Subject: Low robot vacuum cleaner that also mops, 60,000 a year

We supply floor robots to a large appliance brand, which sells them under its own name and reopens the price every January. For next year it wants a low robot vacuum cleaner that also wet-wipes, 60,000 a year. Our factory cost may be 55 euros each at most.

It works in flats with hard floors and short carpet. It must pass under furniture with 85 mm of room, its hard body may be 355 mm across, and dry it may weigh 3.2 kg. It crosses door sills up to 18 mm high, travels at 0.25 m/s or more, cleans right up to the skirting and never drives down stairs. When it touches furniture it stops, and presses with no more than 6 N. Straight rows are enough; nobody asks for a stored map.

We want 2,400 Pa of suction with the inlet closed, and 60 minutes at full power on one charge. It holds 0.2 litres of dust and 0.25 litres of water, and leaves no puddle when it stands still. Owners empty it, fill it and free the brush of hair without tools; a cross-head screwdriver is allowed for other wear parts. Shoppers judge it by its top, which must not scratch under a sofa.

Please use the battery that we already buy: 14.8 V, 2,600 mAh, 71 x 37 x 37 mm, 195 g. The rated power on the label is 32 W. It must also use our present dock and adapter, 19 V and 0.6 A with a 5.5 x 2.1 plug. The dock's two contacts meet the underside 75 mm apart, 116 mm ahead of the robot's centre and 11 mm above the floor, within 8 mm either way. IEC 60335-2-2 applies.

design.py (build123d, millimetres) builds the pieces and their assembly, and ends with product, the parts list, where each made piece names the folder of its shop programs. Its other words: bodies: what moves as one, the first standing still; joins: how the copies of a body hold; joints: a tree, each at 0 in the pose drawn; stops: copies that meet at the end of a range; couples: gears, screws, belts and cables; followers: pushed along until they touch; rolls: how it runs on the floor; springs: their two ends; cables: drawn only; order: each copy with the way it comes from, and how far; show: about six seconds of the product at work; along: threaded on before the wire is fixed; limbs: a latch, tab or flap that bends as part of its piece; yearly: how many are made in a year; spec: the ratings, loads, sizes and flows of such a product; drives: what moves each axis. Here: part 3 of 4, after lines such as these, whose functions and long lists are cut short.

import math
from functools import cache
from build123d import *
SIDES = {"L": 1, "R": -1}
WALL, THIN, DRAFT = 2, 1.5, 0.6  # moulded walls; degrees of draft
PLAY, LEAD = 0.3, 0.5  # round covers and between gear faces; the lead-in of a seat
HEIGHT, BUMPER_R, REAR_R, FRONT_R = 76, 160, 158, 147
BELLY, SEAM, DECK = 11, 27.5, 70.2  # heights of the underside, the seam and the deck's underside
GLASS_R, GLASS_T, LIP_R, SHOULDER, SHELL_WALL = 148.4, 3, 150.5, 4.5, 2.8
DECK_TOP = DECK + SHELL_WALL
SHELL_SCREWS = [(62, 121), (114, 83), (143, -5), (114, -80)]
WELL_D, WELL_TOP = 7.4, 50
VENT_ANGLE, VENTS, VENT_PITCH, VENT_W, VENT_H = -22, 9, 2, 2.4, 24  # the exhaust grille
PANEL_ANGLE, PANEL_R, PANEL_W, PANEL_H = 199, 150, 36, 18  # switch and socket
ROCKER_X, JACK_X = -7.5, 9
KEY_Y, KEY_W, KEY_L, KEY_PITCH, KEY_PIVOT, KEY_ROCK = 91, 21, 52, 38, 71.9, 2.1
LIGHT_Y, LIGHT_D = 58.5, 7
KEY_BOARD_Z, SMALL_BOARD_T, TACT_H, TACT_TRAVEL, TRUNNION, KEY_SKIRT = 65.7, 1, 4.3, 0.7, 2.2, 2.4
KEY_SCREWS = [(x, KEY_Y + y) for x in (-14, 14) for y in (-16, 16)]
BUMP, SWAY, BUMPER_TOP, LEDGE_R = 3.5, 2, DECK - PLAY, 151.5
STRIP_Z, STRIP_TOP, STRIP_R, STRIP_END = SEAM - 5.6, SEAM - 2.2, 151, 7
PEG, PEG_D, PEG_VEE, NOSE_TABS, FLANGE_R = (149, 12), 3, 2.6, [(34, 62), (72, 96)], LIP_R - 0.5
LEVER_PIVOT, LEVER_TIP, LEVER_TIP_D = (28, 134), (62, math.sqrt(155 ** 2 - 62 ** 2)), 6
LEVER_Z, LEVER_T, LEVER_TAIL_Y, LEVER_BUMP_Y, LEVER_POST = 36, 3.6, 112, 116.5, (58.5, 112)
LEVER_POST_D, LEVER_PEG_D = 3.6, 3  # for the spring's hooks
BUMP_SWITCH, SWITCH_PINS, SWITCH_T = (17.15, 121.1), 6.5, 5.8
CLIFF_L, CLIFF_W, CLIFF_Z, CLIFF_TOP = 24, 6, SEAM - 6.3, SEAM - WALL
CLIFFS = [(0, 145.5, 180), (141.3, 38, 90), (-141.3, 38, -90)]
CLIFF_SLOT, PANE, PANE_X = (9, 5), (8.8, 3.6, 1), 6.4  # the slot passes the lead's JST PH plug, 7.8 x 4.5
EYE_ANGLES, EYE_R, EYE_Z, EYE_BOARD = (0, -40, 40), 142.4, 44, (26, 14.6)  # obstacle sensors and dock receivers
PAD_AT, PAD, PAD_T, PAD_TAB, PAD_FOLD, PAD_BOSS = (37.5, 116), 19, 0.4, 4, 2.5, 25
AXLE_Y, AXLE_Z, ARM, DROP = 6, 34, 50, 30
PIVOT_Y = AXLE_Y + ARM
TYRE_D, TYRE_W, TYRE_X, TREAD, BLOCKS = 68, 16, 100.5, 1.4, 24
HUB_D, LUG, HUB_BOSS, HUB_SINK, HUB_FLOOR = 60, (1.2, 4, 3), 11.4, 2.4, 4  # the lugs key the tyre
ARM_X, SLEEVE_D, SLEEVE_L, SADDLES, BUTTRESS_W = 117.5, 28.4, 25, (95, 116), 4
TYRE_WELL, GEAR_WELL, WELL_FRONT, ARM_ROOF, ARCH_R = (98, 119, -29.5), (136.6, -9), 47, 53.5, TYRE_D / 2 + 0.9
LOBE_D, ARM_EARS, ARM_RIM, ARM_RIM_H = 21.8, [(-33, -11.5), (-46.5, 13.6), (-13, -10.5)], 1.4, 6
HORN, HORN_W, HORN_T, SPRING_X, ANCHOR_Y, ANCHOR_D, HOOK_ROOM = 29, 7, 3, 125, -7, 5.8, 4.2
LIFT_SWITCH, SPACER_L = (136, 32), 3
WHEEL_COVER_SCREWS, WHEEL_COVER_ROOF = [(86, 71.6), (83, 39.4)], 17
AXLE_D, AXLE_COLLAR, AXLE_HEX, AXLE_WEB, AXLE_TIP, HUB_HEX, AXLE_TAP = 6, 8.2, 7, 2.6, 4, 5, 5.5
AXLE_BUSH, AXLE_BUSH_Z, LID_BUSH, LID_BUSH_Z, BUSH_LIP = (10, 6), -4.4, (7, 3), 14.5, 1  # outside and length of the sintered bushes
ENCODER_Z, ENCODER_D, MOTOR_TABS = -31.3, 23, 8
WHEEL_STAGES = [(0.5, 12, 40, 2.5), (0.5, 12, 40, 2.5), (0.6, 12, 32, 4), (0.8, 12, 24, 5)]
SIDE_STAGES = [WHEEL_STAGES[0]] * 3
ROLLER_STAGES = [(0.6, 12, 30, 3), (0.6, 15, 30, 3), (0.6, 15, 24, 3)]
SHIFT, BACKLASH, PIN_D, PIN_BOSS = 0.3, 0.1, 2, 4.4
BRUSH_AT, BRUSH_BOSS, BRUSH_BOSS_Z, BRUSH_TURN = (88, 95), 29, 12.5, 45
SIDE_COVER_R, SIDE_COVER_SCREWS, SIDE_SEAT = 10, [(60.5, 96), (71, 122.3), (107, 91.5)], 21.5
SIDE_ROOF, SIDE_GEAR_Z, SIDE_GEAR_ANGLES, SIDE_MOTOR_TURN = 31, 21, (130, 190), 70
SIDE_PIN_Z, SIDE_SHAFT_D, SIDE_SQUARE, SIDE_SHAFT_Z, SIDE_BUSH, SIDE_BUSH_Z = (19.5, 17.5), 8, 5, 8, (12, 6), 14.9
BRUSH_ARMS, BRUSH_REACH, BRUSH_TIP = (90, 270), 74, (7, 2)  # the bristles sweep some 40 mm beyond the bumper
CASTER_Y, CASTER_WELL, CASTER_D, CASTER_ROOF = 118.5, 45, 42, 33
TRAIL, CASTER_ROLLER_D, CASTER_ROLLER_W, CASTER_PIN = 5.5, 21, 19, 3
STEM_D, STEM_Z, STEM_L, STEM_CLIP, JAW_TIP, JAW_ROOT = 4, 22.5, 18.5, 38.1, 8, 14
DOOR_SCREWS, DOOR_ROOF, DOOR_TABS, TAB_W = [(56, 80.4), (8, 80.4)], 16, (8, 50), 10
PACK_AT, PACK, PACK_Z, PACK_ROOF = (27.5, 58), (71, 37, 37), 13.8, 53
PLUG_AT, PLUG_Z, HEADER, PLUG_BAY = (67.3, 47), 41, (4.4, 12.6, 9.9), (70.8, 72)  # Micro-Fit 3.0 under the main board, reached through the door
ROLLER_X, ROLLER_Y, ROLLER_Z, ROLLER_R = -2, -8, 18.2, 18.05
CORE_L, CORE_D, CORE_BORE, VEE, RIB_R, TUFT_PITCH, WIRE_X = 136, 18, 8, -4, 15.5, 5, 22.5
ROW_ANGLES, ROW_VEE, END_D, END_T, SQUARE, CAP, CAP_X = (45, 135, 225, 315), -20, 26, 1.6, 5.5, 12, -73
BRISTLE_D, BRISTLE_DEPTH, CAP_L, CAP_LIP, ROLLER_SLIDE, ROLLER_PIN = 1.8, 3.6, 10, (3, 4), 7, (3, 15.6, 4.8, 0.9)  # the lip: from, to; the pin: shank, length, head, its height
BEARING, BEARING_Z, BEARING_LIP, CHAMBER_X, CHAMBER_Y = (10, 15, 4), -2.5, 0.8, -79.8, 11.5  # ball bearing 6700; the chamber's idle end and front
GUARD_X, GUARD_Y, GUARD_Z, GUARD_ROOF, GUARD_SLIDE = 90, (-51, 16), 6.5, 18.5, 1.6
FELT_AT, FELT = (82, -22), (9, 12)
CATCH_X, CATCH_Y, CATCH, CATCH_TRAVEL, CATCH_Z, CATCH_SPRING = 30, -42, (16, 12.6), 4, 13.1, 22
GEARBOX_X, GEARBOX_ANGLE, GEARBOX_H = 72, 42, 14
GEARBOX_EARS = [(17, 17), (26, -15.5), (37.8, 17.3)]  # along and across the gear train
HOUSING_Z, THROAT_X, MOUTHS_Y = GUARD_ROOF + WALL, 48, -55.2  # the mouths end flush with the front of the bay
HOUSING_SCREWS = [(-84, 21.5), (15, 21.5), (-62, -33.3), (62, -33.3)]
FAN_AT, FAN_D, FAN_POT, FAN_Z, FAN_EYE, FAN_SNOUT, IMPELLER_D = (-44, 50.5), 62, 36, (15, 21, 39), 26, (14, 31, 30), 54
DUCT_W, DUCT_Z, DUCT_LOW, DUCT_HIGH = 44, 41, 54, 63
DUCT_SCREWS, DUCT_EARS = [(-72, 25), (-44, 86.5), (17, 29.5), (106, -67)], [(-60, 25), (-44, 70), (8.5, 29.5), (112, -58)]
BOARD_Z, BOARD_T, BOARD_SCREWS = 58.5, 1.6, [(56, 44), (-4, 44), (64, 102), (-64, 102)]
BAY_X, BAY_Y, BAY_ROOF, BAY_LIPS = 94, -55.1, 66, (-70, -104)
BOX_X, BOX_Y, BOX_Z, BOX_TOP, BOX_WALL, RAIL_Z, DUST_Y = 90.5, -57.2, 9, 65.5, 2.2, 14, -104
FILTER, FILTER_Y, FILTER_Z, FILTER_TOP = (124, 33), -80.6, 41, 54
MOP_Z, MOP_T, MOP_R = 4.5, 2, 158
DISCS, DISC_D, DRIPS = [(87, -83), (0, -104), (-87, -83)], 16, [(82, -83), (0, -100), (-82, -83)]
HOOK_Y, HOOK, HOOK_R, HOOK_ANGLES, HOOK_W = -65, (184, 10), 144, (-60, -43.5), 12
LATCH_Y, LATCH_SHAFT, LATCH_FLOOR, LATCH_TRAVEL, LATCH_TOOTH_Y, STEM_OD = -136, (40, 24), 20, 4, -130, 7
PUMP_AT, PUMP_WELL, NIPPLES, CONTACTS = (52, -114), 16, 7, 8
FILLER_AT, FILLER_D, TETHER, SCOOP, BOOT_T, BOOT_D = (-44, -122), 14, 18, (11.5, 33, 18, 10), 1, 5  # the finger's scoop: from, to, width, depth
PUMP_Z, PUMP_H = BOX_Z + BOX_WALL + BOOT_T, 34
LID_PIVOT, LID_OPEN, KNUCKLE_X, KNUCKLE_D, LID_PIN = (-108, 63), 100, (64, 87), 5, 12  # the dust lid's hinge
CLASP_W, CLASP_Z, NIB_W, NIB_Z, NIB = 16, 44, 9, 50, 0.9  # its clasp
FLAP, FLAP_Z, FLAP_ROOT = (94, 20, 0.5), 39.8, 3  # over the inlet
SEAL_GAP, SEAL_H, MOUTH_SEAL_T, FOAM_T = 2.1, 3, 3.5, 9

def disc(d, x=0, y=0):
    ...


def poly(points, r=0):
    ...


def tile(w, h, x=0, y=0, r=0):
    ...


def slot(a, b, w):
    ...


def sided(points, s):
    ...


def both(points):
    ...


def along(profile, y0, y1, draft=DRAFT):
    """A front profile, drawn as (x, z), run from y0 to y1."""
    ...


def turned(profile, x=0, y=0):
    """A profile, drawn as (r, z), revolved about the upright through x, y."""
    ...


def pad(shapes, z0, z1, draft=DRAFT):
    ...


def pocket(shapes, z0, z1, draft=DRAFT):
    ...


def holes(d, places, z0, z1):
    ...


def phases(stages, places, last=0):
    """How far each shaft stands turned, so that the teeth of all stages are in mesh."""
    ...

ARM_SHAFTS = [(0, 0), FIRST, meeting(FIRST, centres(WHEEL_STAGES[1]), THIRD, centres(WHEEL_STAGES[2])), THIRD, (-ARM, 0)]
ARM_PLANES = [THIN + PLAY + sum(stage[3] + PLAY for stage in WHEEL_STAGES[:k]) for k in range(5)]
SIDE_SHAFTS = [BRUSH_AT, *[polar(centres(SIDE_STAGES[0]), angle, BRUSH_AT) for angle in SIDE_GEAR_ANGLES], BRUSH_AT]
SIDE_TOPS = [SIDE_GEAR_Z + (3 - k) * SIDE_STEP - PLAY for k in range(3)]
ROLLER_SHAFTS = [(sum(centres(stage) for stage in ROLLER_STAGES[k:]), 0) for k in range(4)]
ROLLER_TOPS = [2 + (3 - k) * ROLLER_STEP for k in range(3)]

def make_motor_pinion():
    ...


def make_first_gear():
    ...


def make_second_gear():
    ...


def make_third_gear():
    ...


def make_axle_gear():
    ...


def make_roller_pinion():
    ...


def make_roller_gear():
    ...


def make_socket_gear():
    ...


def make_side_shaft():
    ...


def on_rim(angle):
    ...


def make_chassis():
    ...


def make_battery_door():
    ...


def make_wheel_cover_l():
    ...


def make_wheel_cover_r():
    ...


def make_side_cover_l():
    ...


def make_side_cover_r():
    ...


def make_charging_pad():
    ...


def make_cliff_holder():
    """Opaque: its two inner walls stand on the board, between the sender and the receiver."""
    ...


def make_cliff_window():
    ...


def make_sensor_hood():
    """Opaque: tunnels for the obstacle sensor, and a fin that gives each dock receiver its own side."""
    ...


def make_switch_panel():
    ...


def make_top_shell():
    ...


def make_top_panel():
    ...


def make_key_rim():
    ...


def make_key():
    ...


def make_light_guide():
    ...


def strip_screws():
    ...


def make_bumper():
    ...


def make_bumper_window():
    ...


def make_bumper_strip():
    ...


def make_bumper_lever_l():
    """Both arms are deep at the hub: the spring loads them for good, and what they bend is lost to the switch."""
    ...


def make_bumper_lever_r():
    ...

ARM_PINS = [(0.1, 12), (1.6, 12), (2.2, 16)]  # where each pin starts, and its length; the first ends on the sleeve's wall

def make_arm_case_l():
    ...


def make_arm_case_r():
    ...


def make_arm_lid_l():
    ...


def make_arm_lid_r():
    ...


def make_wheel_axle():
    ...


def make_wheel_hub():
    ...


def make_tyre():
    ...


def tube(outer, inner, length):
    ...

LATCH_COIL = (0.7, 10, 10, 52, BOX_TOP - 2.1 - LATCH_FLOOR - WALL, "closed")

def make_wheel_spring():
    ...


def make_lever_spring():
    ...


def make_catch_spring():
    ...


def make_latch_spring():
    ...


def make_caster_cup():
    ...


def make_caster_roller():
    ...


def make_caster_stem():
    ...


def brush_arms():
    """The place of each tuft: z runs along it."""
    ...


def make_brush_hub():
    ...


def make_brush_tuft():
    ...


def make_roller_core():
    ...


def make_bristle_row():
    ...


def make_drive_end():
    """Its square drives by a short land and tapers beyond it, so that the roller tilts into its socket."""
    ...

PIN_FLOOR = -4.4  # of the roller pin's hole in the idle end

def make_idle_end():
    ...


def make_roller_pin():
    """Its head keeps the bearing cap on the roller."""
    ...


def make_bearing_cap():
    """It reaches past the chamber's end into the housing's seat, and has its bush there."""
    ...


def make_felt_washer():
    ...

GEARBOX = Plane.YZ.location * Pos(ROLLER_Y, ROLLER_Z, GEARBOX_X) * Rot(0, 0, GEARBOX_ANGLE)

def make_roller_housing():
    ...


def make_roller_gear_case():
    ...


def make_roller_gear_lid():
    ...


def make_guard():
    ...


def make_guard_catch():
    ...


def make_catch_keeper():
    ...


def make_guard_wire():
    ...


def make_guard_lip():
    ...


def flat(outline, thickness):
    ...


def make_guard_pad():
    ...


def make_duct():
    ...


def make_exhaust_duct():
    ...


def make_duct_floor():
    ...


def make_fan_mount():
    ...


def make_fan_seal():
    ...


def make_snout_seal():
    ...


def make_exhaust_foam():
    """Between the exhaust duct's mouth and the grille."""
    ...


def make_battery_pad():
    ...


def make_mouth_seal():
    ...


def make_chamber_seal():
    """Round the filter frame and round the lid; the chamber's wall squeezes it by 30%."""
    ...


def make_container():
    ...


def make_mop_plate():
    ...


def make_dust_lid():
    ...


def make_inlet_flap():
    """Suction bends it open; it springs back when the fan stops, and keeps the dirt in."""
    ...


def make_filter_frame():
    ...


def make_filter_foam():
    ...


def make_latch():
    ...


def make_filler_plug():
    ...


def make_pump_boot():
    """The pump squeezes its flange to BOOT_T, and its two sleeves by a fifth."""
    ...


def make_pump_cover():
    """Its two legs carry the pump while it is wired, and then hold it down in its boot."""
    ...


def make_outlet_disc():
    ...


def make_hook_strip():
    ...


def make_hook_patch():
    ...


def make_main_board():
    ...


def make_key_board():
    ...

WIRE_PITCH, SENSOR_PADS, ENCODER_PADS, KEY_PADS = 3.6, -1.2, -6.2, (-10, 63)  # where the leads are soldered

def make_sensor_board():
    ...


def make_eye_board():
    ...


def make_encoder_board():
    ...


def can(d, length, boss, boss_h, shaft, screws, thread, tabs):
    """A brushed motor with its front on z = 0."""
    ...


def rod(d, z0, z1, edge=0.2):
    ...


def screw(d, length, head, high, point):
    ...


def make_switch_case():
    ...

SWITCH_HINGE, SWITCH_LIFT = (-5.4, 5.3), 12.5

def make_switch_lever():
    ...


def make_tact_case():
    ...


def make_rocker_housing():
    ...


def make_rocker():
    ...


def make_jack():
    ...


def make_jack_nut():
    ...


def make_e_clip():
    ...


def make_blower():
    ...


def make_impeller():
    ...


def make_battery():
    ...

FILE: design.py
def make_pleated_filter():
    (w, h), high = FILTER, FILTER_TOP - FILTER_Z - THIN - 2
    folds = [((w - 2) * (k / 40 - 0.5), 0.6 + (high - 2.4) * (k % 2)) for k in range(41)]
    with BuildPart() as element:
        pad(tile(w, h, r=1) - tile(w - 2.4, h - 2.4), 0, high, 0)
        add(along(poly([*folds, *[(x, z + 1.2) for x, z in folds[::-1]]]), 1 - h / 2, h / 2 - 1, 0))
    return element.part

def make_pump():
    with BuildPart() as pump:
        pad(tile(12, 12, r=2), 0, 16, 0)
        pad(disc(12) & tile(10, 12), 16, PUMP_H, 0)
        pad([disc(3, 0, k * NIPPLES / 2) - disc(1.4, 0, k * NIPPLES / 2) for k in (1, -1)], 0, -BOX_WALL - BOOT_T - 1)
        pocket(slot((0, -NIPPLES / 2), (0, NIPPLES / 2), 2), 1, 4, 0)
        holes(1.4, [(0, k * NIPPLES / 2) for k in (1, -1)], 0, 1)
        pad([tile(0.4, 1.6, k * 3) for k in (1, -1)], PUMP_H, PUMP_H + 2)
    return pump.part


def make_contact_rivet():
    with BuildPart() as rivet:
        pad(disc(5), 0, 0.4)
        pad(disc(2), 0, -3)
    return rivet.part


def make_lead_relief():
    return flat(slot((-2 * WIRE_PITCH, ENCODER_PADS), (2 * WIRE_PITCH, ENCODER_PADS), 3.2), 1.4)


def make_battery_socket():
    w, long, high = HEADER
    with BuildPart() as socket:
        pad(tile(w, long), 0, -high, 0)
        pocket(tile(w - 1.2, 9), -high, -3, 0)
        add(along(poly([(-w / 2, -5), (-w / 2 - 0.7, -5), (-w / 2 - 0.7, -5.4), (-w / 2, -7.4)]), -1.2, 1.2, 0))  # the latch's ramp
    return socket.part


def make_battery_plug():
    w, _, high = HEADER
    end, arm = PLUG_Z - BOARD_Z, -w / 2 - 0.8
    with BuildPart() as plug:
        pad(tile(w, 9.8), end, -high, 0)
        pad(tile(w - 1.25, 8.95), -high, -3.2, 0)
        add(along(poly([(-w / 2, end + 1), (arm - 1, end + 1), (arm - 1, -3.6), (arm + 0.1, -3.6), (arm + 0.7, -4.5), (arm + 0.7, -4.95), (arm, -4.95), (arm, end + 2.5), (-w / 2, end + 2.5)]), -1.6, 1.6, 0))  # latch
    return plug.part


def make_contact_pin():
    with BuildPart() as pin:
        add(turned(poly([(0, BOX_TOP - BAY_ROOF), (0.6, BOX_TOP - BAY_ROOF), (1.2, 0), (2.2, 0), (2.2, 0.6), (1.5, 0.6), (1.5, WALL + 0.6), (0.7, WALL + 0.6), (0.7, WALL + 2), (0, WALL + 2)])))
    return pin.part


# ---- Places

FLIP = Rot(180, 0, 0)
ARMS = {s: Plane((s * ARM_X, PIVOT_Y, AXLE_Z), x_dir=(0, s, 0), z_dir=(s, 0, 0)).location for s in (1, -1)}
ENCODERS = {s: place * Pos(0, 0, ENCODER_Z) * FLIP for s, place in ARMS.items()}
ROLLER = Pos(ROLLER_X, ROLLER_Y, ROLLER_Z)
ROLLER_ENDS = {s: ROLLER * Pos(s * CORE_L / 2) * Rot(0, s * 90, 0) for s in (1, -1)}
PANEL = on_rim(PANEL_ANGLE) * Plane((PANEL_R, 0, SEAM + PANEL_H / 2), x_dir=(0, 1, 0), z_dir=(1, 0, 0)).location
BUMP_SWITCHES = {1: Pos(*BUMP_SWITCH, CASTER_ROOF + WALL) * Rot(0, 0, -90), -1: Pos(-BUMP_SWITCH[0], BUMP_SWITCH[1], CASTER_ROOF + WALL + SWITCH_T) * Rot(0, 180, 0) * Rot(0, 0, -90)}
LIFT_SWITCHES = {1: Pos(*LIFT_SWITCH, ARM_ROOF + WALL + SWITCH_T) * Rot(0, 180, 0), -1: Pos(-LIFT_SWITCH[0], LIFT_SWITCH[1], ARM_ROOF + WALL)}
TACTS = [Pos(0, KEY_Y + k * KEY_PITCH / 2, KEY_BOARD_Z + SMALL_BOARD_T) for k in (1, -1)]
CLIFF_PLACES = [Pos(x, y) * Rot(0, 0, turn) for x, y, turn in CLIFFS]
CLIFF_BOARDS = [place * Pos(0, 0, CLIFF_TOP) * FLIP for place in CLIFF_PLACES]
EYES = [on_rim(a) * Plane((0, EYE_R, EYE_Z + EYE_BOARD[1] / 2), x_dir=(-1, 0, 0), z_dir=(0, 1, 0)).location for a in EYE_ANGLES]
FAN = Pos(*FAN_AT) * Rot(0, 0, -90)
INLET_FLAP = Pos(0, BOX_Y - THIN - (BOX_TOP - FLAP_Z) * math.tan(math.radians(DRAFT)), FLAP_Z) * Rot(90 - DRAFT, 0, 0)


def arm_shaft(s, k, z):
    shafts = sided(ARM_SHAFTS, s)
    return ARMS[s] * Pos(*shafts[k], z) * Rot(0, 0, phases(WHEEL_STAGES, shafts)[k])


def side_shaft(s, k, z):
    shafts = sided(SIDE_SHAFTS, s)
    return Pos(*shafts[k], z) * Rot(0, 0, phases(SIDE_STAGES, shafts, 90 - s * BRUSH_TURN)[k])


def side_motor(s):
    return Pos(s * BRUSH_AT[0], BRUSH_AT[1], SIDE_ROOF + WALL) * Rot(0, 0, s * SIDE_MOTOR_TURN) * FLIP


def roller_shaft(k, z):
    return GEARBOX * Pos(*ROLLER_SHAFTS[k], z) * Rot(0, 0, phases(ROLLER_STAGES, ROLLER_SHAFTS, -GEARBOX_ANGLE)[k])


def upward(places, z):
    """For screws that go in from below."""
    return [Pos(*at, z) * FLIP for at in places]


if __name__ == "__main__":
    LR = (1, -1)
    tapping, short, small = screw(2.9, 9.5, 5.5, 2.4, 2.3), screw(2.9, 6.5, 5.5, 2.4, 2.3), screw(2.2, 6.5, 4.2, 1.8, 1.7)
    m2, m25, m3, washer = screw(2, 4, 4, 1.6, 0.3), screw(2.5, 4, 5, 2.1, 0.3), screw(3, 6, 5.6, 2.4, 0.4), tube(7, 3.2, 0.5)
    pin12, pin14, first_gear, motor_pinion = rod(PIN_D, 0, 12), rod(PIN_D, 0, 14), make_first_gear(), make_motor_pinion()
    switch_case, switch_lever, sensor_board, bristle_row, tyre = make_switch_case(), make_switch_lever(), make_sensor_board(), make_bristle_row(), make_tyre()
    spring_z, anchor_top, lever_top = AXLE_Z + HORN, AXLE_Z + HORN + HOOK_ROOM, LEVER_Z + LEVER_T + 0.3
    assembly = Compound(children=[
        Pos() * make_chassis(),  # Chassis-1
        Pos() * make_top_shell(),  # Top shell-1
        Pos(0, 0, DECK_TOP) * make_top_panel(),  # Top panel-1
        *[at * tapping for at in upward(both(SHELL_SCREWS), WELL_TOP)],  # Shell screw
        Pos(0, KEY_Y, DECK_TOP) * make_key_rim(),  # Key rim-1
        Pos(0, KEY_Y, KEY_PIVOT) * make_key(),  # Key-1
        Pos(0, LIGHT_Y, DECK) * make_light_guide(),  # Light guide-1
        Pos(0, 0, KEY_BOARD_Z) * make_key_board(),  # Key board-1
        *[at * make_tact_case() for at in TACTS],  # Key switch
        *[at * rod(3.5, 2.05 + TACT_TRAVEL, TACT_H) for at in TACTS],  # Key switch plunger
        *[at * small for at in upward(KEY_SCREWS, KEY_BOARD_Z)],  # Key board screw
        Pos() * make_bumper(),  # Bumper-1
        Pos() * make_bumper_window(),  # Bumper window-1
        Pos() * make_bumper_strip(),  # Bumper strip-1
        *[at * small for at in upward(strip_screws(), STRIP_TOP - THIN)],  # Strip screw
        Pos(*LEVER_PIVOT, LEVER_Z) * make_bumper_lever_l(),  # Bumper lever L-1
        Pos(-LEVER_PIVOT[0], LEVER_PIVOT[1], LEVER_Z) * make_bumper_lever_r(),  # Bumper lever R-1
        *[Pos(*at, lever_top) * washer for at in both([LEVER_PIVOT])],  # Lever washer
        *[Pos(*at, lever_top + 0.5) * short for at in both([LEVER_PIVOT])],  # Lever screw
        *[Pos(s * (LEVER_PIVOT[0] - LEVER_PEG_D / 2), LEVER_TAIL_Y, LEVER_Z + LEVER_T + 2.1) * Rot(0, s * 90, 0) * make_lever_spring() for s in LR],  # Lever spring
        *[BUMP_SWITCHES[s] * switch_case for s in LR],  # Bumper switch
        *[BUMP_SWITCHES[s] * Pos(*SWITCH_HINGE) * Rot(0, 0, SWITCH_LIFT) * switch_lever for s in LR],  # Bumper switch lever
        *[at * make_eye_board() for at in EYES],  # Obstacle sensor
        *[at * Pos(0, 0, SMALL_BOARD_T) * make_sensor_hood() for at in EYES],  # Sensor hood
        *[at * sensor_board for at in CLIFF_BOARDS],  # Cliff sensor
        *[at * Pos(0, 0, CLIFF_Z) * make_cliff_holder() for at in CLIFF_PLACES],  # Cliff holder
        *[at * Rot(0, 0, turn) * Pos(PANE_X, 0, CLIFF_Z) * make_cliff_window() for at in CLIFF_PLACES for turn in (0, 180)],  # Cliff window
        *[Pos(*at, BELLY) * make_charging_pad() for at in both([PAD_AT])],  # Charging pad
        PANEL * make_switch_panel(),  # Switch panel-1
        PANEL * Pos(ROCKER_X, 0, THIN) * make_rocker_housing(),  # Power switch-1
        PANEL * Pos(ROCKER_X, 0, THIN + 0.75) * Rot(0, -11, 0) * make_rocker(),  # Power rocker-1
        PANEL * Pos(JACK_X, 0, THIN) * make_jack(),  # Charging socket-1
        PANEL * Pos(JACK_X, 0, -4) * make_jack_nut(),  # Socket nut-1
        ARMS[1] * make_arm_case_l(),  # Arm case L-1
        ARMS[-1] * make_arm_case_r(),  # Arm case R-1
        ARMS[1] * make_arm_lid_l(),  # Arm lid L-1
        ARMS[-1] * make_arm_lid_r(),  # Arm lid R-1
        *[ARMS[s] * at * small for s in LR for at in upward(sided(ARM_EARS, s), 0)],  # Arm screw
        *[ARMS[s] * Rot(0, 0, 90) * can(24.4, 30.8, 6.4, 1.5, 2, 8.5, 2, MOTOR_TABS) for s in LR],  # Wheel motor
        *[ARMS[s] * rod(2, -36.5, ARM_PLANES[1] - PLAY) for s in LR],  # Wheel motor shaft
        *[ARMS[s] * Pos(0, k * 8.5, THIN) * m2 for s in LR for k in LR],  # Wheel motor screw
        *[ENCODERS[s] * make_encoder_board() for s in LR],  # Encoder board
        *[ENCODERS[s] * Pos(0, 0, SMALL_BOARD_T) * make_lead_relief() for s in LR],  # Lead relief
        *[ARMS[s] * Pos(0, 0, -36.5) * tube(14, 2.05, 2.4) for s in LR],  # Encoder magnet
        *[arm_shaft(s, 0, ARM_PLANES[0]) * motor_pinion for s in LR],  # Wheel pinion
        *[arm_shaft(s, 1, ARM_PLANES[0]) * first_gear for s in LR],  # First gear
        *[arm_shaft(s, 2, ARM_PLANES[1]) * make_second_gear() for s in LR],  # Second gear
        *[arm_shaft(s, 3, ARM_PLANES[2]) * make_third_gear() for s in LR],  # Third gear
        *[arm_shaft(s, 4, ARM_PLANES[3]) * make_axle_gear() for s in LR],  # Axle gear
        *[arm_shaft(s, k, ARM_PINS[k - 1][0]) * pin12 for s in LR for k in (1, 2)],  # Arm pin
        *[arm_shaft(s, 3, ARM_PINS[2][0]) * rod(PIN_D, 0, ARM_PINS[2][1]) for s in LR],  # Long arm pin
        *[arm_shaft(s, 4, AXLE_BUSH_Z) * tube(AXLE_BUSH[0], AXLE_D + 0.04, AXLE_BUSH[1]) for s in LR],  # Axle bush
        *[arm_shaft(s, 4, LID_BUSH_Z) * tube(LID_BUSH[0], AXLE_TIP + 0.04, LID_BUSH[1]) for s in LR],  # Lid bush
        *[arm_shaft(s, 4, 0) * make_wheel_axle() for s in LR],  # Wheel axle
        *[arm_shaft(s, 4, TYRE_X - ARM_X + HUB_SINK) * FLIP * m3 for s in LR],  # Wheel screw
        *[arm_shaft(s, 4, TYRE_X - ARM_X) * make_wheel_hub() for s in LR],  # Wheel hub
        *[arm_shaft(s, 4, TYRE_X - ARM_X + TYRE_W / 2) * tyre for s in LR],  # Tyre
        Pos() * make_wheel_cover_l(),  # Wheel cover L-1
        Pos() * make_wheel_cover_r(),  # Wheel cover R-1
        *[at * tapping for at in upward(both(WHEEL_COVER_SCREWS), WHEEL_COVER_ROOF - THIN)],  # Wheel cover screw
        *[Pos(s * SPRING_X, ANCHOR_Y - ANCHOR_D / 2, spring_z) * Rot(-90, 0, 0) * make_wheel_spring() for s in LR],  # Wheel spring
        *[ARMS[s] * Pos(0, HORN, SPRING_X - ARM_X + HOOK_ROOM) * tube(7, 3.2, SPACER_L) for s in LR],  # Horn spacer
        *[ARMS[s] * Pos(0, HORN, SPRING_X - ARM_X + HOOK_ROOM + SPACER_L) * tapping for s in LR],  # Horn screw
        *[Pos(s * SPRING_X, ANCHOR_Y, anchor_top) * washer for s in LR],  # Anchor washer
        *[Pos(s * SPRING_X, ANCHOR_Y, anchor_top + 0.5) * tapping for s in LR],  # Anchor screw
        *[LIFT_SWITCHES[s] * switch_case for s in LR],  # Lift switch
        *[LIFT_SWITCHES[s] * Pos(*SWITCH_HINGE) * Rot(0, 0, SWITCH_LIFT) * switch_lever for s in LR],  # Lift switch lever
        Pos(0, CASTER_Y) * make_caster_cup(),  # Caster cup-1
        Pos(0, CASTER_Y, STEM_Z) * make_caster_stem(),  # Caster stem-1
        Pos(0, CASTER_Y, STEM_CLIP) * make_e_clip(),  # Caster clip-1
        Pos(0, CASTER_Y - TRAIL, CASTER_ROLLER_D / 2) * Rot(0, 90, 0) * make_caster_roller(),  # Caster roller-1
        Pos(-13, CASTER_Y - TRAIL, CASTER_ROLLER_D / 2) * Rot(0, 90, 0) * rod(CASTER_PIN, 0, 26, 0.3),  # Caster pin-1
        Pos() * make_side_cover_l(),  # Side cover L-1
        Pos() * make_side_cover_r(),  # Side cover R-1
        *[at * small for at in upward(both(SIDE_COVER_SCREWS), SIDE_SEAT - THIN)],  # Side cover screw
        *[side_motor(s) * can(24.4, 12.3, 6, 1.2, 2, 8.5, 2, MOTOR_TABS) for s in LR],  # Side motor
        *[side_motor(s) * rod(2, -10, SIDE_ROOF + WALL - SIDE_TOPS[0] + SIDE_STAGES[0][3]) for s in LR],  # Side motor shaft
        *[side_motor(s) * Pos(k * 8.5, 0, WALL) * m2 for s in LR for k in LR],  # Side motor screw
        *[side_shaft(s, 0, SIDE_TOPS[0]) * FLIP * motor_pinion for s in LR],  # Side pinion
        *[side_shaft(s, k, SIDE_TOPS[k - 1]) * FLIP * first_gear for s in LR for k in (1, 2)],  # Side gear
        *[side_shaft(s, k, SIDE_PIN_Z[k - 1]) * pin12 for s in LR for k in (1, 2)],  # Side pin
        *[side_shaft(s, 3, SIDE_BUSH_Z) * tube(SIDE_BUSH[0], SIDE_SHAFT_D, SIDE_BUSH[1]) for s in LR],  # Side bush
        *[side_shaft(s, 3, 0) * make_side_shaft() for s in LR],  # Side shaft
        *[side_shaft(s, 3, 0) * make_brush_hub() for s in LR],  # Brush hub
        *[side_shaft(s, 3, 0) * at * make_brush_tuft() for s in LR for at in brush_arms()],  # Brush tuft
        *[at * small for at in upward(both([BRUSH_AT]), SIDE_SHAFT_Z - 1.8)],  # Brush screw
        Pos() * make_roller_housing(),  # Roller housing-1
        *[Pos(*at, HOUSING_Z + WALL) * tapping for at in HOUSING_SCREWS],  # Housing screw
        GEARBOX * make_roller_gear_case(),  # Roller gear case-1
        GEARBOX * make_roller_gear_lid(),  # Roller gear lid-1
        *[GEARBOX * Pos(*at, 2 * THIN) * tapping for at in GEARBOX_EARS],  # Gearbox screw
        GEARBOX * Pos(*ROLLER_SHAFTS[0]) * Rot(0, 0, 90) * can(27.7, 37.8, 10, 2, 2.3, 8, 2.5, 9),  # Roller motor-1
        GEARBOX * Pos(*ROLLER_SHAFTS[0]) * rod(2.3, -39, ROLLER_TOPS[0]),  # Roller motor shaft-1
        *[GEARBOX * Pos(ROLLER_SHAFTS[0][0], k * 8, THIN) * m25 for k in LR],  # Roller motor screw
        roller_shaft(0, ROLLER_TOPS[0] - ROLLER_STAGES[0][3]) * make_roller_pinion(),  # Roller pinion-1
        *[roller_shaft(k, ROLLER_TOPS[k - 1]) * FLIP * make_roller_gear() for k in (1, 2)],  # Roller gear
        *[roller_shaft(k, 0) * pin14 for k in (1, 2)],  # Roller gear pin
        roller_shaft(3, 0) * make_socket_gear(),  # Socket gear-1
        roller_shaft(3, BEARING_Z) * tube(BEARING[1], 12.54, BEARING[2]),  # Roller bearing-1
        roller_shaft(3, BEARING_Z) * tube(12.5, BEARING[0], BEARING[2]),  # Roller bearing ring-1
        ROLLER * make_roller_core(),  # Roller core-1
        *[ROLLER * Rot(row, 0, 0) * bristle_row for row in ROW_ANGLES],  # Bristle row
        ROLLER_ENDS[1] * make_drive_end(),  # Drive end-1
        ROLLER_ENDS[-1] * make_idle_end(),  # Idle end-1
        *[ROLLER_ENDS[s] * Pos(0, 0, END_T) * make_felt_washer() for s in LR],  # Felt washer
        ROLLER_ENDS[-1] * Pos(0, 0, PIN_FLOOR) * make_roller_pin(),  # Roller pin-1
        Pos(CAP_X, ROLLER_Y, ROLLER_Z) * Rot(0, -90, 0) * make_bearing_cap(),  # Bearing cap-1
        Pos(CAP_X - CAP_LIP[1], ROLLER_Y, ROLLER_Z) * Rot(0, -90, 0) * tube(6, 3.04, 4),  # Roller bush-1
        Pos() * make_guard(),  # Guard-1
        *[Pos(ROLLER_X + s * WIRE_X) * make_guard_wire() for s in LR],  # Guard wire
        Pos() * make_guard_lip(),  # Guard lip-1
        *[Pos(*at, GUARD_Z - 1) * make_guard_pad() for at in both([FELT_AT])],  # Guard pad
        *[Pos(s * CATCH_X, CATCH_Y, CATCH_Z) * Rot(0, 0, 90 - s * 90) * make_guard_catch() for s in LR],  # Guard catch
        *[Pos(s * CATCH_X, CATCH_Y, CATCH_Z) * Rot(0, -s * 90, 0) * make_catch_spring() for s in LR],  # Catch spring
        Pos(0, CATCH_Y, CATCH_Z + 2.1) * make_catch_keeper(),  # Catch keeper-1
        Pos(*FAN_AT, BELLY + WALL) * make_fan_mount(),  # Fan mount-1
        FAN * make_blower(),  # Blower-1
        FAN * make_impeller(),  # Impeller-1
        Pos(*FAN_AT, FAN_Z[2]) * make_fan_seal(),  # Fan seal-1
        FAN * Pos(sum(FAN_SNOUT[:2]) / 2, FAN_SNOUT[2], sum(FAN_Z[1:]) / 2) * Rot(-90, 0, 0) * make_snout_seal(),  # Snout seal-1
        *[on_rim(VENT_ANGLE) * Pos(REAR_R - SHELL_WALL, 0, SEAM + 0.1 + k * FOAM_T) * make_exhaust_foam() for k in range(4)],  # Exhaust foam
        Pos() * make_duct_floor(),  # Duct floor-1
        Pos() * make_duct(),  # Duct-1
        Pos() * make_exhaust_duct(),  # Exhaust duct-1
        *[Pos(*at, DUCT_Z + THIN) * tapping for at in DUCT_SCREWS],  # Duct screw
        Pos(0, 0, BOARD_Z) * make_main_board(),  # Main board-1
        *[Pos(*at, BOARD_Z + BOARD_T) * small for at in BOARD_SCREWS],  # Board screw
        *[Pos(PUMP_AT[0] + k * CONTACTS / 2, PUMP_AT[1], BAY_ROOF) * make_contact_pin() for k in LR],  # Contact pin
        Pos(*PACK_AT, PACK_Z) * make_battery(),  # Battery-1
        Pos(*PACK_AT, PACK_ROOF - 3) * make_battery_pad(),  # Battery pad-1
        Pos(*PLUG_AT, BOARD_Z) * make_battery_socket(),  # Battery socket-1
        Pos(*PLUG_AT, BOARD_Z) * make_battery_plug(),  # Battery plug-1
        Pos() * make_battery_door(),  # Battery door-1
        *[at * tapping for at in upward(DOOR_SCREWS, DOOR_ROOF - 1.8)],  # Door screw
        Pos() * make_container(),  # Container-1
        Pos() * make_mop_plate(),  # Mop plate-1
        Pos() * make_dust_lid(),  # Dust lid-1
        *[Pos(s * (BOX_X - 0.6), *LID_PIVOT) * Rot(0, -s * 90, 0) * rod(PIN_D, 0, LID_PIN) for s in LR],  # Lid pin
        INLET_FLAP * make_inlet_flap(),  # Inlet flap-1
        Pos() * make_filter_frame(),  # Filter frame-1
        *[Pos(0, 0, top - THIN - SEAL_H) * make_chamber_seal() for top in (FILTER_TOP, BOX_TOP)],  # Chamber seal
        Pos(0, FILTER_Y, FILTER_Z + THIN) * make_filter_foam(),  # Filter foam-1
        Pos(0, FILTER_Y, FILTER_Z + THIN + 2) * make_pleated_filter(),  # Pleated filter-1
        Pos(0, BOX_Y + MOUTH_SEAL_T) * Rot(90, 0, 0) * make_mouth_seal(),  # Mouth seal-1
        Pos(0, LATCH_Y) * make_latch(),  # Latch-1
        Pos(0, LATCH_Y, LATCH_FLOOR + WALL) * make_latch_spring(),  # Latch spring-1
        Pos(0, LATCH_Y, LATCH_FLOOR - 0.8) * tube(9, 3.2, 0.8),  # Latch washer-1
        Pos(0, LATCH_Y, LATCH_FLOOR - 0.8) * FLIP * tapping,  # Latch screw-1
        Pos(*FILLER_AT, BOX_TOP - 2.5) * make_filler_plug(),  # Filler plug-1
        Pos(*PUMP_AT, BOX_Z + BOX_WALL) * make_pump_boot(),  # Pump boot-1
        Pos(*PUMP_AT, PUMP_Z) * make_pump(),  # Pump-1
        Pos(*PUMP_AT, BOX_TOP) * make_pump_cover(),  # Pump cover-1
        *[Pos(PUMP_AT[0] + k * CONTACTS / 2, PUMP_AT[1], BOX_TOP - 0.4) * make_contact_rivet() for k in LR],  # Contact rivet
        *[Pos(*at, MOP_Z - 1) * make_outlet_disc() for at in DISCS],  # Outlet disc
        Pos(0, HOOK_Y, MOP_Z - 1) * make_hook_strip(),  # Hook strip-1
        *[Rot(0, 0, s * (sum(HOOK_ANGLES) / 2 - 90)) * Pos(0, HOOK_R, MOP_Z - 1) * make_hook_patch() for s in LR],  # Hook patch
    ])


# ---- The product

UP, DOWN, AHEAD, BACK = [0, 0, 1], [0, 0, -1], [0, 1, 0], [0, -1, 0]
GREY, BLACK, SMOKE, WHITE = "#3c3d40 plastic", "#17171b plastic", "#4a4c50 smoked translucent plastic", "white plastic"
POM, STEEL = "acetal (POM)", "cold-heading steel C10C"
TAP, TAP_SHORT, TAP_SMALL = "TAPPING 2.9x9.5", "TAPPING 2.9x6.5", "TAPPING 2.2x6.5"
WHEEL_MOTOR = "brushed DC motor 370 with knurled shaft and rear shaft, 12 V, 5000 rpm, 3.5 mN m, stall 18 mN m at 0.9 A"
SIDE_MOTOR = "brushed DC motor 300 with knurled shaft, 12 V, 6000 rpm, 0.7 mN m, stall 3.4 mN m at 0.2 A"
ROLLER_MOTOR = "brushed DC motor RS-385 with knurled shaft, 12 V, 9500 rpm, 8 mN m, stall 50 mN m at 4.3 A"
BLOWER = "brushless blower motor with driver, 14.4 V 20 W, 22000 rpm, 2700 Pa"  # 62 m/s at the impeller's rim, at a pressure number of 0.58
BALL_BEARING = "sealed ball bearing 6700-2RS, 10 x 15 x 4"
MICROSWITCH, TACT = "lever microswitch 12.8 x 5.8, 30 V 1 A", "tactile switch 6 x 6 x 4.3, surface-mount, 1.6 N, 0.7 mm travel"
ROCKER = "snap-in rocker switch KCD11, 3 A"


def made(material, finish, *names, folder=None, **more):
    return {name: {"folder": folder or name.lower().replace(" ", "_"), "material": material, "finish": finish, **more} for name in names}


def standard(size, *names, **more):
    return {name: {"bought": size, **more} for name in names}


def unit(name, bought, material, finish, grams, **more):
    return {name: {"bought": bought, "material": material, "finish": finish, "grams": grams, **more}}


def tapped(d, pitch, x):
    return [{"male": False, "d": d, "pitch": pitch, "from": [k * x, 0, 0], "to": [k * x, 0, -3]} for k in (1, -1)]


def copies(name, count, group=1):
    """The group-th set of count copies."""
    return [f"{name}-{k + 1}" for k in range(count * (group - 1), count * group)]


def put(what, way=UP, travel=70, **more):
    return {"put": [what] if isinstance(what, str) else what, "from": way, "travel": travel, **more}


def group(name, first, *steps):
    return {"group": name, "steps": [{"put": [first] if isinstance(first, str) else first}, *steps]}


def spot(place, *point):
    return [round(v, 3) for v in (place * Pos(*point)).position]


def way_of(place, *way):
    return [round(b - a, 4) for a, b in zip(spot(place, 0, 0, 0), spot(place, *way))]


def hinge(name, on, at, axis, **more):
    return {"name": name, "type": "hinge", "on": on, "moves": name, "at": at, "axis": axis, **more}


def slide(name, on, at, axis, travel, **more):
    return {**hinge(name, on, at, axis, range=[0, travel], **more), "type": "slide"}


def train(stages, shafts, gears):
    """The couples of a gear train, given from the motor on."""
    return [{"follows": shafts[k], "drive": shafts[k + 1], "ratio": -stage[2] / stage[1], "between": gears[k:k + 2]} for k, stage in enumerate(stages)][::-1]


def switch_hinge(name, place):
    return hinge(name, "frame", spot(place, *SWITCH_HINGE, SWITCH_T / 2), way_of(place, 0, 0, -1), range=[0, 10.5])


pieces = {
    **made("ABS", GREY, "Chassis", "Battery door", "Wheel cover L", "Wheel cover R", "Side cover L", "Side cover R", "Guard", "Catch keeper", "Bumper strip"),
    **made("ABS", BLACK, "Top shell", "Key", "Bumper", "Switch panel", "Wheel hub", "Roller housing", "Roller core", "Drive end", "Idle end", "Duct", "Exhaust duct", "Duct floor", "Pump cover", "Cliff holder", "Sensor hood"),
    **made("PA6-GF30", BLACK, "Arm case L", "Arm case R", "Arm lid L", "Arm lid R", "Roller gear case", "Roller gear lid"),
    **made("ABS", SMOKE, "Container", "Mop plate", "Dust lid"),
    **made("ABS", "light grey plastic", "Filter frame", "Guard catch", "Latch"),
    **made("ABS", "chrome", "Key rim"),
    **made("PC", "clear", "Light guide"),

    **made("PC", "#101014 plastic", "Bumper window"),  # both windows are dyed to pass infrared
    **made("PC", "#55585c plastic", "Cliff window"),
    **made(POM, WHITE, "Second gear", "Third gear", "Axle gear", "Roller pinion", "Roller gear", "Socket gear", "Bumper lever L", "Bumper lever R"),
    **made(POM, WHITE, "Wheel pinion", "Side pinion", folder="motor_pinion"),
    **made(POM, WHITE, "First gear", "Side gear", folder="first_gear"),
    **made(POM, "#2a2a2d plastic", "Caster cup", "Caster roller", "Bearing cap", "Brush hub"),
    **made("TPE", "#9a9a9c rubber", "Tyre"),
    **made("rubber EPDM", "dark grey rubber", "Guard lip", "Fan mount", "Inlet flap"),
    **made("silicone", "grey rubber", "Filler plug", "Pump boot"),
    **made("zinc", "zinc", "Side shaft"),
    **made(STEEL, "nickel", "Wheel axle", "Caster stem", "Roller pin"),
    **made("stainless steel 304", "stainless steel", "Guard wire"),
    **made("brass C260", "nickel", "Charging pad", set=True),
    **made("spring steel", "steel", "Wheel spring", "Lever spring", "Catch spring", "Latch spring"),
    **made("foam", "black foam", "Fan seal", "Snout seal", "Mouth seal", "Chamber seal", "Exhaust foam", "Battery pad", "Filter foam"),
    **made("felt", "white felt", "Outlet disc", "Felt washer"),
    **made("felt", "black felt", "Guard pad"),
    **made("fabric", "#2b2b2d fabric", "Hook strip", "Hook patch"),
    **made("FR4", "green", "Main board", "Key board", "Encoder board"),
    **made("FR4", "green", "Cliff sensor", folder="sensor_board"),
    **made("FR4", "green", "Obstacle sensor", folder="eye_board"),
    **standard(TAP, "Shell screw", "Anchor screw", "Horn screw", "Housing screw", "Gearbox screw", "Duct screw", "Latch screw"),
    **standard(TAP, "Wheel cover screw", "Door screw", finish="blackened steel"),
    **standard(TAP_SHORT, "Lever screw"),
    **standard(TAP_SMALL, "Board screw", "Key board screw", "Arm screw", "Brush screw"),  # a side brush is driven by its square; its screw only keeps it on
    **standard(TAP_SMALL, "Strip screw", "Side cover screw", finish="blackened steel"),
    **standard("ISO7045 M2x4", "Wheel motor screw", "Side motor screw"),  # the motors' screws go in with threadlock
    **standard("ISO7045 M2.5x4", "Roller motor screw"),
    **standard("ISO7045 M3x6", "Wheel screw"),  # with threadlock; the hexagon carries the torque
    **standard("ISO7089 M3", "Lever washer", "Anchor washer"),
    **standard("ISO2338 2x12", "Arm pin", "Side pin"),
    **standard("ISO2338 2x14", "Roller gear pin"),
    **standard("ISO2338 3x26", "Caster pin"),
    **standard("DIN6799 3.2", "Caster clip"),
    **standard("JACK 5.5x2.1", "Charging socket"),
    **standard("ISO4035 M8x1", "Socket nut"),
    **unit("Latch washer", "large washer ISO 7093 M3", "steel", "zinc steel", 0.35),
    **unit("Long arm pin", "hardened pin 2 x 16, knurled at one end", "steel", "steel", 0.4),
    **unit("Lid pin", "hinge pin 2 x 12, knurled at one end", "stainless steel 304", "stainless steel", 0.3),
    **unit("Horn spacer", "nylon spacer 7 x 3.2 x 3", "pa66", WHITE, 0.1),
    **unit("Lead relief", "bead of silicone adhesive", "silicone", "white rubber", 0.1),
    **unit("Battery socket", "Micro-Fit 3.0 header 43650-0315, 3 poles, 8.5 A", "pa66", BLACK, 0.8),
    **unit("Battery plug", "Micro-Fit 3.0 latching plug 43645-0300, 3 poles, 8.5 A", "pa66", BLACK, 0.8),
    # The glass lies on 0.4 mm of elastic tape, which is not drawn
    **unit("Top panel", "toughened glass 3 mm, cut to size, back-printed black with a clear spot over the light, on adhesive foam tape", "glass", "#0b0b10 gloss paint", 511),
    **unit("Axle bush", "sintered bronze bush 6 x 10 x 6", "sintered bronze", "bronze", 2),
    **unit("Lid bush", "sintered bronze bush 4 x 7 x 3", "sintered bronze", "bronze", 0.5),
    **unit("Side bush", "sintered bronze bush 8 x 12 x 6", "sintered bronze", "bronze", 2.5),
    **unit("Roller bearing", BALL_BEARING, "bearing steel", "steel", 1.1), **unit("Roller bearing ring", BALL_BEARING, "bearing steel", "steel", 0.8),
    **unit("Roller bush", "sintered bronze bush 3 x 6 x 4", "sintered bronze", "bronze", 0.6),
    **unit("Wheel motor", WHEEL_MOTOR, "steel", "zinc steel", 50, threads=tapped(2, 0.4, 8.5)), **unit("Wheel motor shaft", WHEEL_MOTOR, "steel", "steel", 1.1),
    **unit("Side motor", SIDE_MOTOR, "steel", "zinc steel", 21.6, threads=tapped(2, 0.4, 8.5)), **unit("Side motor shaft", SIDE_MOTOR, "steel", "steel", 0.4),
    **unit("Roller motor", ROLLER_MOTOR, "steel", "zinc steel", 74, threads=tapped(2.5, 0.45, 8)), **unit("Roller motor shaft", ROLLER_MOTOR, "steel", "steel", 1.6),
    **unit("Blower", BLOWER, "PBT-GF30", BLACK, 105), **unit("Impeller", BLOWER, "PBT-GF30", WHITE, 14),
    **unit("Encoder magnet", "ring magnet 14 x 2 x 2.4, eight poles, bonded ferrite", "ferrite", "dark grey", 1.3),
    **unit("Bumper switch", MICROSWITCH, "pbt", BLACK, 0.5), **unit("Bumper switch lever", MICROSWITCH, "stainless steel 301", "stainless steel", 0.1),
    **unit("Lift switch", MICROSWITCH, "pbt", BLACK, 0.5), **unit("Lift switch lever", MICROSWITCH, "stainless steel 301", "stainless steel", 0.1),
    **unit("Key switch", TACT, "pa66", BLACK, 0.2), **unit("Key switch plunger", TACT, "pa66", BLACK, 0.03),
    **unit("Power switch", ROCKER, "pa66", BLACK, 1.4), **unit("Power rocker", ROCKER, "pa66", BLACK, 0.5),
    **unit("Battery", "lithium-ion pack, four 18650 cells, 14.8 V 2600 mAh, with 8 A protection board and thermistor", "cells", "blue plastic", 195),
    **unit("Pump", "micro diaphragm pump 3.3 V 0.4 W, 10 ml a minute", "plastic", WHITE, 11),
    **unit("Contact pin", "spring-loaded contact pin 3 x 4.5, 1 mm stroke, 1 A", "brass", "gold", 0.15),
    **unit("Contact rivet", "contact rivet 5 x 2, nickel-plated brass", "brass", "nickel", 0.15),
    **unit("Pleated filter", "pleated HEPA filter element 124 x 33", "paper", "white", 9),
    **unit("Brush tuft", "bundle of nylon bristles, 0.2 mm", "nylon bristle", "black", 0.35, flexible=True),
    **unit("Bristle row", "nylon bristle tufts, 0.15 mm, a row of 24", "nylon bristle", "#202022", 1.4, flexible=True),
}

bodies = {
    "frame": ["Chassis-1"],
    "bumper": ["Bumper-1", "Bumper window-1", "Bumper strip-1", *copies("Strip screw", 6)],
    "caster": ["Caster cup-1", "Caster stem-1", "Caster clip-1", "Caster pin-1"], "caster roller": ["Caster roller-1"],
    "roller": ["Roller core-1", *copies("Bristle row", 4), "Drive end-1", "Idle end-1", *copies("Felt washer", 2), "Roller pin-1", "Socket gear-1", "Roller bearing ring-1"],
    "roller rotor": ["Roller motor shaft-1", "Roller pinion-1"], "roller gear 1": ["Roller gear-1"], "roller gear 2": ["Roller gear-2"],
    "fan": ["Impeller-1"], "key": ["Key-1"], "start switch": ["Key switch plunger-1"], "home switch": ["Key switch plunger-2"], "power": ["Power rocker-1"],
    "container": ["Container-1", "Mop plate-1", "Inlet flap-1", "Filter frame-1", "Filter foam-1", "Pleated filter-1", "Mouth seal-1", "Latch spring-1", "Filler plug-1",
                  "Chamber seal-1", "Pump boot-1", "Pump-1", "Pump cover-1", *copies("Contact rivet", 2), *copies("Outlet disc", 3), "Hook strip-1", *copies("Hook patch", 2)],
    "latch": ["Latch-1", "Latch washer-1", "Latch screw-1"], "dust lid": ["Dust lid-1", "Chamber seal-2", *copies("Lid pin", 2)],
}
roller_train = ["roller rotor", "roller gear 1", "roller gear 2", "roller"]
joints = [
    slide("bumper", "frame", [PEG[0], PEG[1], SEAM - 1], BACK, BUMP),
    hinge("caster", "frame", [0, CASTER_Y, CASTER_ROOF], UP),
    hinge("caster roller", "caster", [0, CASTER_Y - TRAIL, CASTER_ROLLER_D / 2], [-1, 0, 0]),
    *[hinge(name, "frame", spot(GEARBOX, *at, 5), [-1, 0, 0]) for name, at in zip(roller_train, ROLLER_SHAFTS)],
    hinge("fan", "frame", [*FAN_AT, FAN_Z[1]], UP),
    hinge("key", "frame", [0, KEY_Y, KEY_PIVOT], [-1, 0, 0], range=[-KEY_ROCK, KEY_ROCK]),
    *[slide(name, "frame", spot(at, 0, 0, 3), DOWN, TACT_TRAVEL) for name, at in zip(("start switch", "home switch"), TACTS)],
    hinge("power", "frame", spot(PANEL, ROCKER_X, 0, THIN + 0.75), way_of(PANEL, 0, 1, 0), range=[0, 22]),
    slide("container", "frame", [0, -100, RAIL_Z], BACK, 110, comes_out=True, after={"latch": LATCH_TRAVEL}),
    slide("latch", "container", [0, LATCH_Y, LATCH_FLOOR + 1], DOWN, LATCH_TRAVEL),
    hinge("dust lid", "container", [0, *LID_PIVOT], [1, 0, 0], range=[0, LID_OPEN], after={"latch": LATCH_TRAVEL, "container": 110, "clasp": 5}, holds_by=["Dust lid-1", "Container-1"]),
]
limbs = [{"name": "clasp", "of": "Dust lid-1", "box": [[-CLASP_W, BOX_Y + 0.05, CLASP_Z - 1], [CLASP_W, BOX_Y + 9, BOX_TOP - THIN - 0.1]], "at": [0, BOX_Y + 0.9, BOX_TOP - THIN], "axis": [1, 0, 0], "range": [0, 5]},
         {"name": "flap", "of": "Inlet flap-1", "box": [[-FLAP[0], -FLAP[1] - 1, -1], [FLAP[0], -FLAP_ROOT, 2]], "at": spot(INLET_FLAP, 0, -FLAP_ROOT, FLAP[2] / 2), "axis": [-1, 0, 0], "range": [0, 60]}]
couples = train(ROLLER_STAGES, roller_train, ["Roller pinion-1", "Roller gear-1", "Roller gear-2", "Socket gear-1"])
drives = [{"joint": "roller", "by": ["Roller motor-1", "Roller motor shaft-1"], "rated": 0.05, "peak": 0.11, "speed": 7100},
          {"joint": "fan", "by": ["Blower-1", "Impeller-1"], "rated": 0.006, "peak": 0.012, "speed": 132000}]
followers = [{"joint": name, "between": [f"Key switch plunger-{n}", "Key-1"], "toward": -1} for n, name in ((1, "start switch"), (2, "home switch"))]
stops = [{"joint": "bumper", "at": at, "between": [name, "Chassis-1"]} for at, name in ((0, "Bumper strip-1"), (BUMP, "Bumper-1"))]
stops += [{"joint": "latch", "at": 0, "between": ["Latch washer-1", "Container-1"]}, {"joint": "latch", "at": LATCH_TRAVEL, "between": ["Latch-1", "Container-1"]}]
springs = [{"copy": "Latch spring-1", "from": ["container", [0, LATCH_Y, LATCH_FLOOR + WALL]], "to": ["latch", [0, LATCH_Y, LATCH_FLOOR + WALL + LATCH_COIL[4]]]}]
joins = [
    *[[name, "Top shell-1", "glue"] for name in ("Top panel-1", "Key rim-1", "Light guide-1", *copies("Exhaust foam", 4))], *[[name, "Key board-1", "solder"] for name in copies("Key switch", 2)],
    ["Bumper window-1", "Bumper-1", "glue"], *[[name, "Chassis-1", "glue"] for name in (*copies("Obstacle sensor", 3), *copies("Cliff holder", 3), "Battery pad-1")],
    *[[name, f"Cliff holder-{n}", "glue"] for n in (1, 2, 3) for name in copies("Cliff window", 2, n)], *[[f"Sensor hood-{n}", f"Obstacle sensor-{n}", "glue"] for n in (1, 2, 3)],
    ["Battery socket-1", "Main board-1", "solder"], ["Battery plug-1", "Battery socket-1", "snap"],
    *[[name, "Chassis-1", "glue"] for name in (*copies("Bumper switch", 2), *copies("Lift switch", 2), *copies("Contact pin", 2))], ["Fan mount-1", "Chassis-1", "press"],
    *[[name, "Chassis-1", "stake"] for name in copies("Charging pad", 2)], ["Power switch-1", "Switch panel-1", "snap"],
    ["Caster stem-1", "Caster cup-1", "press"], ["Caster pin-1", "Caster cup-1", "snap"],
    ["Roller pinion-1", "Roller motor shaft-1", "press"], *[[name, "Roller gear case-1", "press"] for name in ("Roller bearing-1", *copies("Roller gear pin", 2))], ["Socket gear-1", "Roller bearing ring-1", "press"],
    *[[name, "Roller core-1", "press"] for name in copies("Bristle row", 4)], *[[name, "Roller core-1", "weld"] for name in ("Drive end-1", "Idle end-1")], ["Roller pin-1", "Idle end-1", "press"],
    ["Felt washer-1", "Drive end-1", "press"], ["Felt washer-2", "Idle end-1", "press"], ["Roller bush-1", "Bearing cap-1", "press"],
    *[[name, "Guard-1", "glue"] for name in (*copies("Guard wire", 2), *copies("Guard pad", 2), "Guard lip-1")], ["Catch keeper-1", "Guard-1", "weld"],
    ["Blower-1", "Fan mount-1", "press"], *[[name, "Blower-1", "glue"] for name in ("Fan seal-1", "Snout seal-1")], *[[name, "Duct floor-1", "weld"] for name in ("Duct-1", "Exhaust duct-1")],
    ["Mop plate-1", "Container-1", "weld"], ["Mouth seal-1", "Container-1", "glue"], ["Pump cover-1", "Container-1", "weld"],
    *[[name, "Container-1", "press"] for name in ("Chamber seal-1", "Filler plug-1", "Pump boot-1")], ["Pump-1", "Pump boot-1", "press"], ["Pump-1", "Pump cover-1", "glue"],
    ["Inlet flap-1", "Container-1", "glue"], *[[name, "Dust lid-1", "press"] for name in copies("Lid pin", 2)],
    ["Chamber seal-1", "Filter frame-1", "glue"], ["Chamber seal-2", "Dust lid-1", "glue"], *[[name, "Pump cover-1", "glue"] for name in copies("Contact rivet", 2)],
    *[[name, "Mop plate-1", "glue"] for name in (*copies("Outlet disc", 3), "Hook strip-1", *copies("Hook patch", 2))],
]
order = [{"put": ["Chassis-1"]}, put(copies("Charging pad", 2), DOWN), put(copies("Cliff sensor", 3), DOWN),
         *[step for n in (1, 2, 3) for step in (group(f"cliff holder {n}", f"Cliff holder-{n}", put(copies("Cliff window", 2, n), DOWN)), put(f"@cliff holder {n}", DOWN))],
         group("caster roller", "Caster roller-1", put("Caster pin-1", [1, 0, 0])),
         group("caster", "Caster cup-1", put("Caster stem-1", DOWN), put("@caster roller", DOWN)), put("@caster", DOWN), put("Caster clip-1", [-1, 0, 0], 5.5)]

for n, (side, s) in enumerate(SIDES.items(), 1):
    out, inward = [s, 0, 0], [-s, 0, 0]
    arm, lever, catch, case, plate = f"arm {side}", f"lever {side}", f"catch {side}", f"Arm case {side}-1", f"Side cover {side}-1"
    wheel_train = [f"wheel rotor {side}", *[f"wheel gear {side}{k}" for k in (1, 2, 3)], f"wheel {side}"]
    wheel_gears = [f"{name}-{n}" for name in ("Wheel pinion", "First gear", "Second gear", "Third gear", "Axle gear")]
    side_train = [f"side rotor {side}", f"side gear {side}1", f"side gear {side}2", f"side brush {side}"]
    side_gears = [f"Side pinion-{n}", *copies("Side gear", 2, n), f"Side shaft-{n}"]
    arm_pins = [*copies("Arm pin", 2, n), f"Long arm pin-{n}"]
    bodies |= {name: [gear] for name, gear in zip(wheel_train + side_train, wheel_gears + side_gears)}
    bodies[wheel_train[0]] += [f"Wheel motor shaft-{n}", f"Encoder magnet-{n}"]
    bodies[wheel_train[-1]] += [f"Wheel axle-{n}", f"Wheel hub-{n}", f"Tyre-{n}", f"Wheel screw-{n}"]
    bodies[side_train[0]] += [f"Side motor shaft-{n}"]
    bodies[side_train[-1]] += [f"Brush hub-{n}", f"Brush screw-{n}", *copies("Brush tuft", len(BRUSH_ARMS), n)]
    bodies |= {arm: [case, f"Arm lid {side}-1", *copies("Arm screw", 3, n), *copies("Wheel motor screw", 2, n), *arm_pins,
                     *[f"{name}-{n}" for name in ("Wheel motor", "Encoder board", "Lead relief", "Axle bush", "Lid bush", "Horn spacer", "Horn screw")]],
               lever: [f"Bumper lever {side}-1"], catch: [f"Guard catch-{n}"], f"bumper switch {side}": [f"Bumper switch lever-{n}"], f"lift switch {side}": [f"Lift switch lever-{n}"]}
    joints += [hinge(arm, "frame", [s * SADDLES[1], PIVOT_Y, AXLE_Z], [1, 0, 0], range=[0, DROP], lifted=True),
               *[hinge(name, arm, spot(ARMS[s], *at, 4), [-1, 0, 0]) for name, at in zip(wheel_train, sided(ARM_SHAFTS, s))],
               *[hinge(name, "frame", [*at, SIDE_TOPS[1]], [0, 0, s]) for name, at in zip(side_train, sided(SIDE_SHAFTS, s))],
               hinge(lever, "frame", [s * LEVER_PIVOT[0], LEVER_PIVOT[1], LEVER_Z + 1], [0, 0, -s], range=[0, 6.6]),
               switch_hinge(f"bumper switch {side}", BUMP_SWITCHES[s]), switch_hinge(f"lift switch {side}", LIFT_SWITCHES[s]),
               slide(catch, "frame", [s * 60, CATCH_Y, CATCH_Z + 1], inward, CATCH_TRAVEL)]
    couples += train(WHEEL_STAGES, wheel_train, wheel_gears) + train(SIDE_STAGES, side_train, side_gears)
    drives += [{"joint": wheel_train[-1], "by": [f"Wheel motor-{n}", f"Wheel motor shaft-{n}"], "rated": 0.15, "peak": 0.6, "speed": 500},
               {"joint": side_train[-1], "by": [f"Side motor-{n}", f"Side motor shaft-{n}"], "rated": 0.02, "peak": 0.09, "speed": 960}]
    followers += [{"joint": lever, "between": [f"Bumper lever {side}-1", "Bumper-1"], "toward": -1},
                  {"joint": f"bumper switch {side}", "between": [f"Bumper switch lever-{n}", f"Bumper lever {side}-1"], "toward": -1},
                  {"joint": f"lift switch {side}", "between": [f"Lift switch lever-{n}", f"Horn spacer-{n}"], "toward": -1}]
    stops += [*[{"joint": arm, "at": at, "between": [case, "Chassis-1"]} for at in (0, DROP)],
              *[{"joint": catch, "at": at, "between": [f"Guard catch-{n}", "Guard-1"]} for at in (0, CATCH_TRAVEL)]]
    hook_z = LEVER_Z + LEVER_T + 2.1
    springs += [{"copy": f"Wheel spring-{n}", "from": ["frame", [s * SPRING_X, ANCHOR_Y - ANCHOR_D / 2, AXLE_Z + HORN]], "to": [arm, [s * SPRING_X, PIVOT_Y + ANCHOR_D / 2, AXLE_Z + HORN]]},
                {"copy": f"Lever spring-{n}", "from": [lever, [s * (LEVER_PIVOT[0] - LEVER_PEG_D / 2), LEVER_TAIL_Y, hook_z]], "to": ["frame", [s * (LEVER_POST[0] + LEVER_POST_D / 2), LEVER_TAIL_Y, hook_z]]},
                {"copy": f"Catch spring-{n}", "from": [catch, [s * CATCH_X, CATCH_Y, CATCH_Z]], "to": ["frame", [s * (CATCH_X - CATCH_SPRING), CATCH_Y, CATCH_Z]]}]
    joins += [*[[name, case, "press"] for name in (f"Axle bush-{n}", *arm_pins)], [f"Lid bush-{n}", f"Arm lid {side}-1", "press"],
              *[[name, plate, "press"] for name in (f"Side bush-{n}", *copies("Side pin", 2, n))], [f"Lead relief-{n}", f"Encoder board-{n}", "glue"],
              [wheel_gears[0], f"Wheel motor shaft-{n}", "press"], [f"Encoder magnet-{n}", f"Wheel motor shaft-{n}", "glue"], [f"Encoder board-{n}", f"Wheel motor-{n}", "solder"],
              [wheel_gears[-1], f"Wheel axle-{n}", "press"], [f"Tyre-{n}", f"Wheel hub-{n}", "overmould"],
              [side_gears[0], f"Side motor shaft-{n}", "press"], *[[name, f"Brush hub-{n}", "press"] for name in copies("Brush tuft", len(BRUSH_ARMS), n)]]
    order += [
        put([f"Side motor-{n}", f"Side motor shaft-{n}"]), put(copies("Side motor screw", 2, n), DOWN), put(side_gears[0], DOWN),
        group(f"side drive {side}", plate, put([f"Side bush-{n}", *copies("Side pin", 2, n)]), *[put(gear) for gear in side_gears[:0:-1]]),
        put(f"@side drive {side}", DOWN), put(copies("Side cover screw", 3, n), DOWN),
        group(f"wheel {side}", f"Wheel hub-{n}", put(f"Tyre-{n}", out)), group(f"axle {side}", f"Wheel axle-{n}", put(wheel_gears[-1], out)),
        group(f"arm lid {side}", f"Arm lid {side}-1", put(f"Lid bush-{n}", inward)),
        group(arm, case, put([f"Axle bush-{n}", *arm_pins], out), put([f"Wheel motor-{n}", f"Wheel motor shaft-{n}"], inward), put(copies("Wheel motor screw", 2, n), out),
              put(f"Encoder board-{n}", inward), {"put": [f"Lead relief-{n}"], "in_place": "poured"}, put(f"Encoder magnet-{n}", inward), *[put(gear, out) for gear in wheel_gears[:-1]], put(f"@axle {side}", out),
              put(f"@arm lid {side}", out), put(copies("Arm screw", 3, n), inward), put(f"@wheel {side}", inward), put(f"Wheel screw-{n}", inward)),
        put(f"@{arm}", DOWN, 80), put(f"Wheel cover {side}-1", DOWN), put(copies("Wheel cover screw", 2, n), DOWN),
        put(f"Wheel spring-{n}"), put(f"Horn spacer-{n}", out), put(f"Horn screw-{n}", out),
        put(f"Anchor washer-{n}"), put(f"Anchor screw-{n}"), put([f"Lift switch-{n}", f"Lift switch lever-{n}"]),
        put([f"Bumper switch-{n}", f"Bumper switch lever-{n}"]), put(f"Bumper lever {side}-1"), put(f"Lever washer-{n}"), put(f"Lever screw-{n}"), put(f"Lever spring-{n}"),
        group(f"brush {side}", f"Brush hub-{n}", *[put(name, way_of(side_shaft(s, 3, 0) * at, 0, 0, 1), 20) for name, at in zip(copies("Brush tuft", len(BRUSH_ARMS), n), brush_arms())]),
    ]

X, NOT_X, OUTSIDE = [1, 0, 0], [-1, 0, 0], way_of(PANEL, 0, 0, 1)
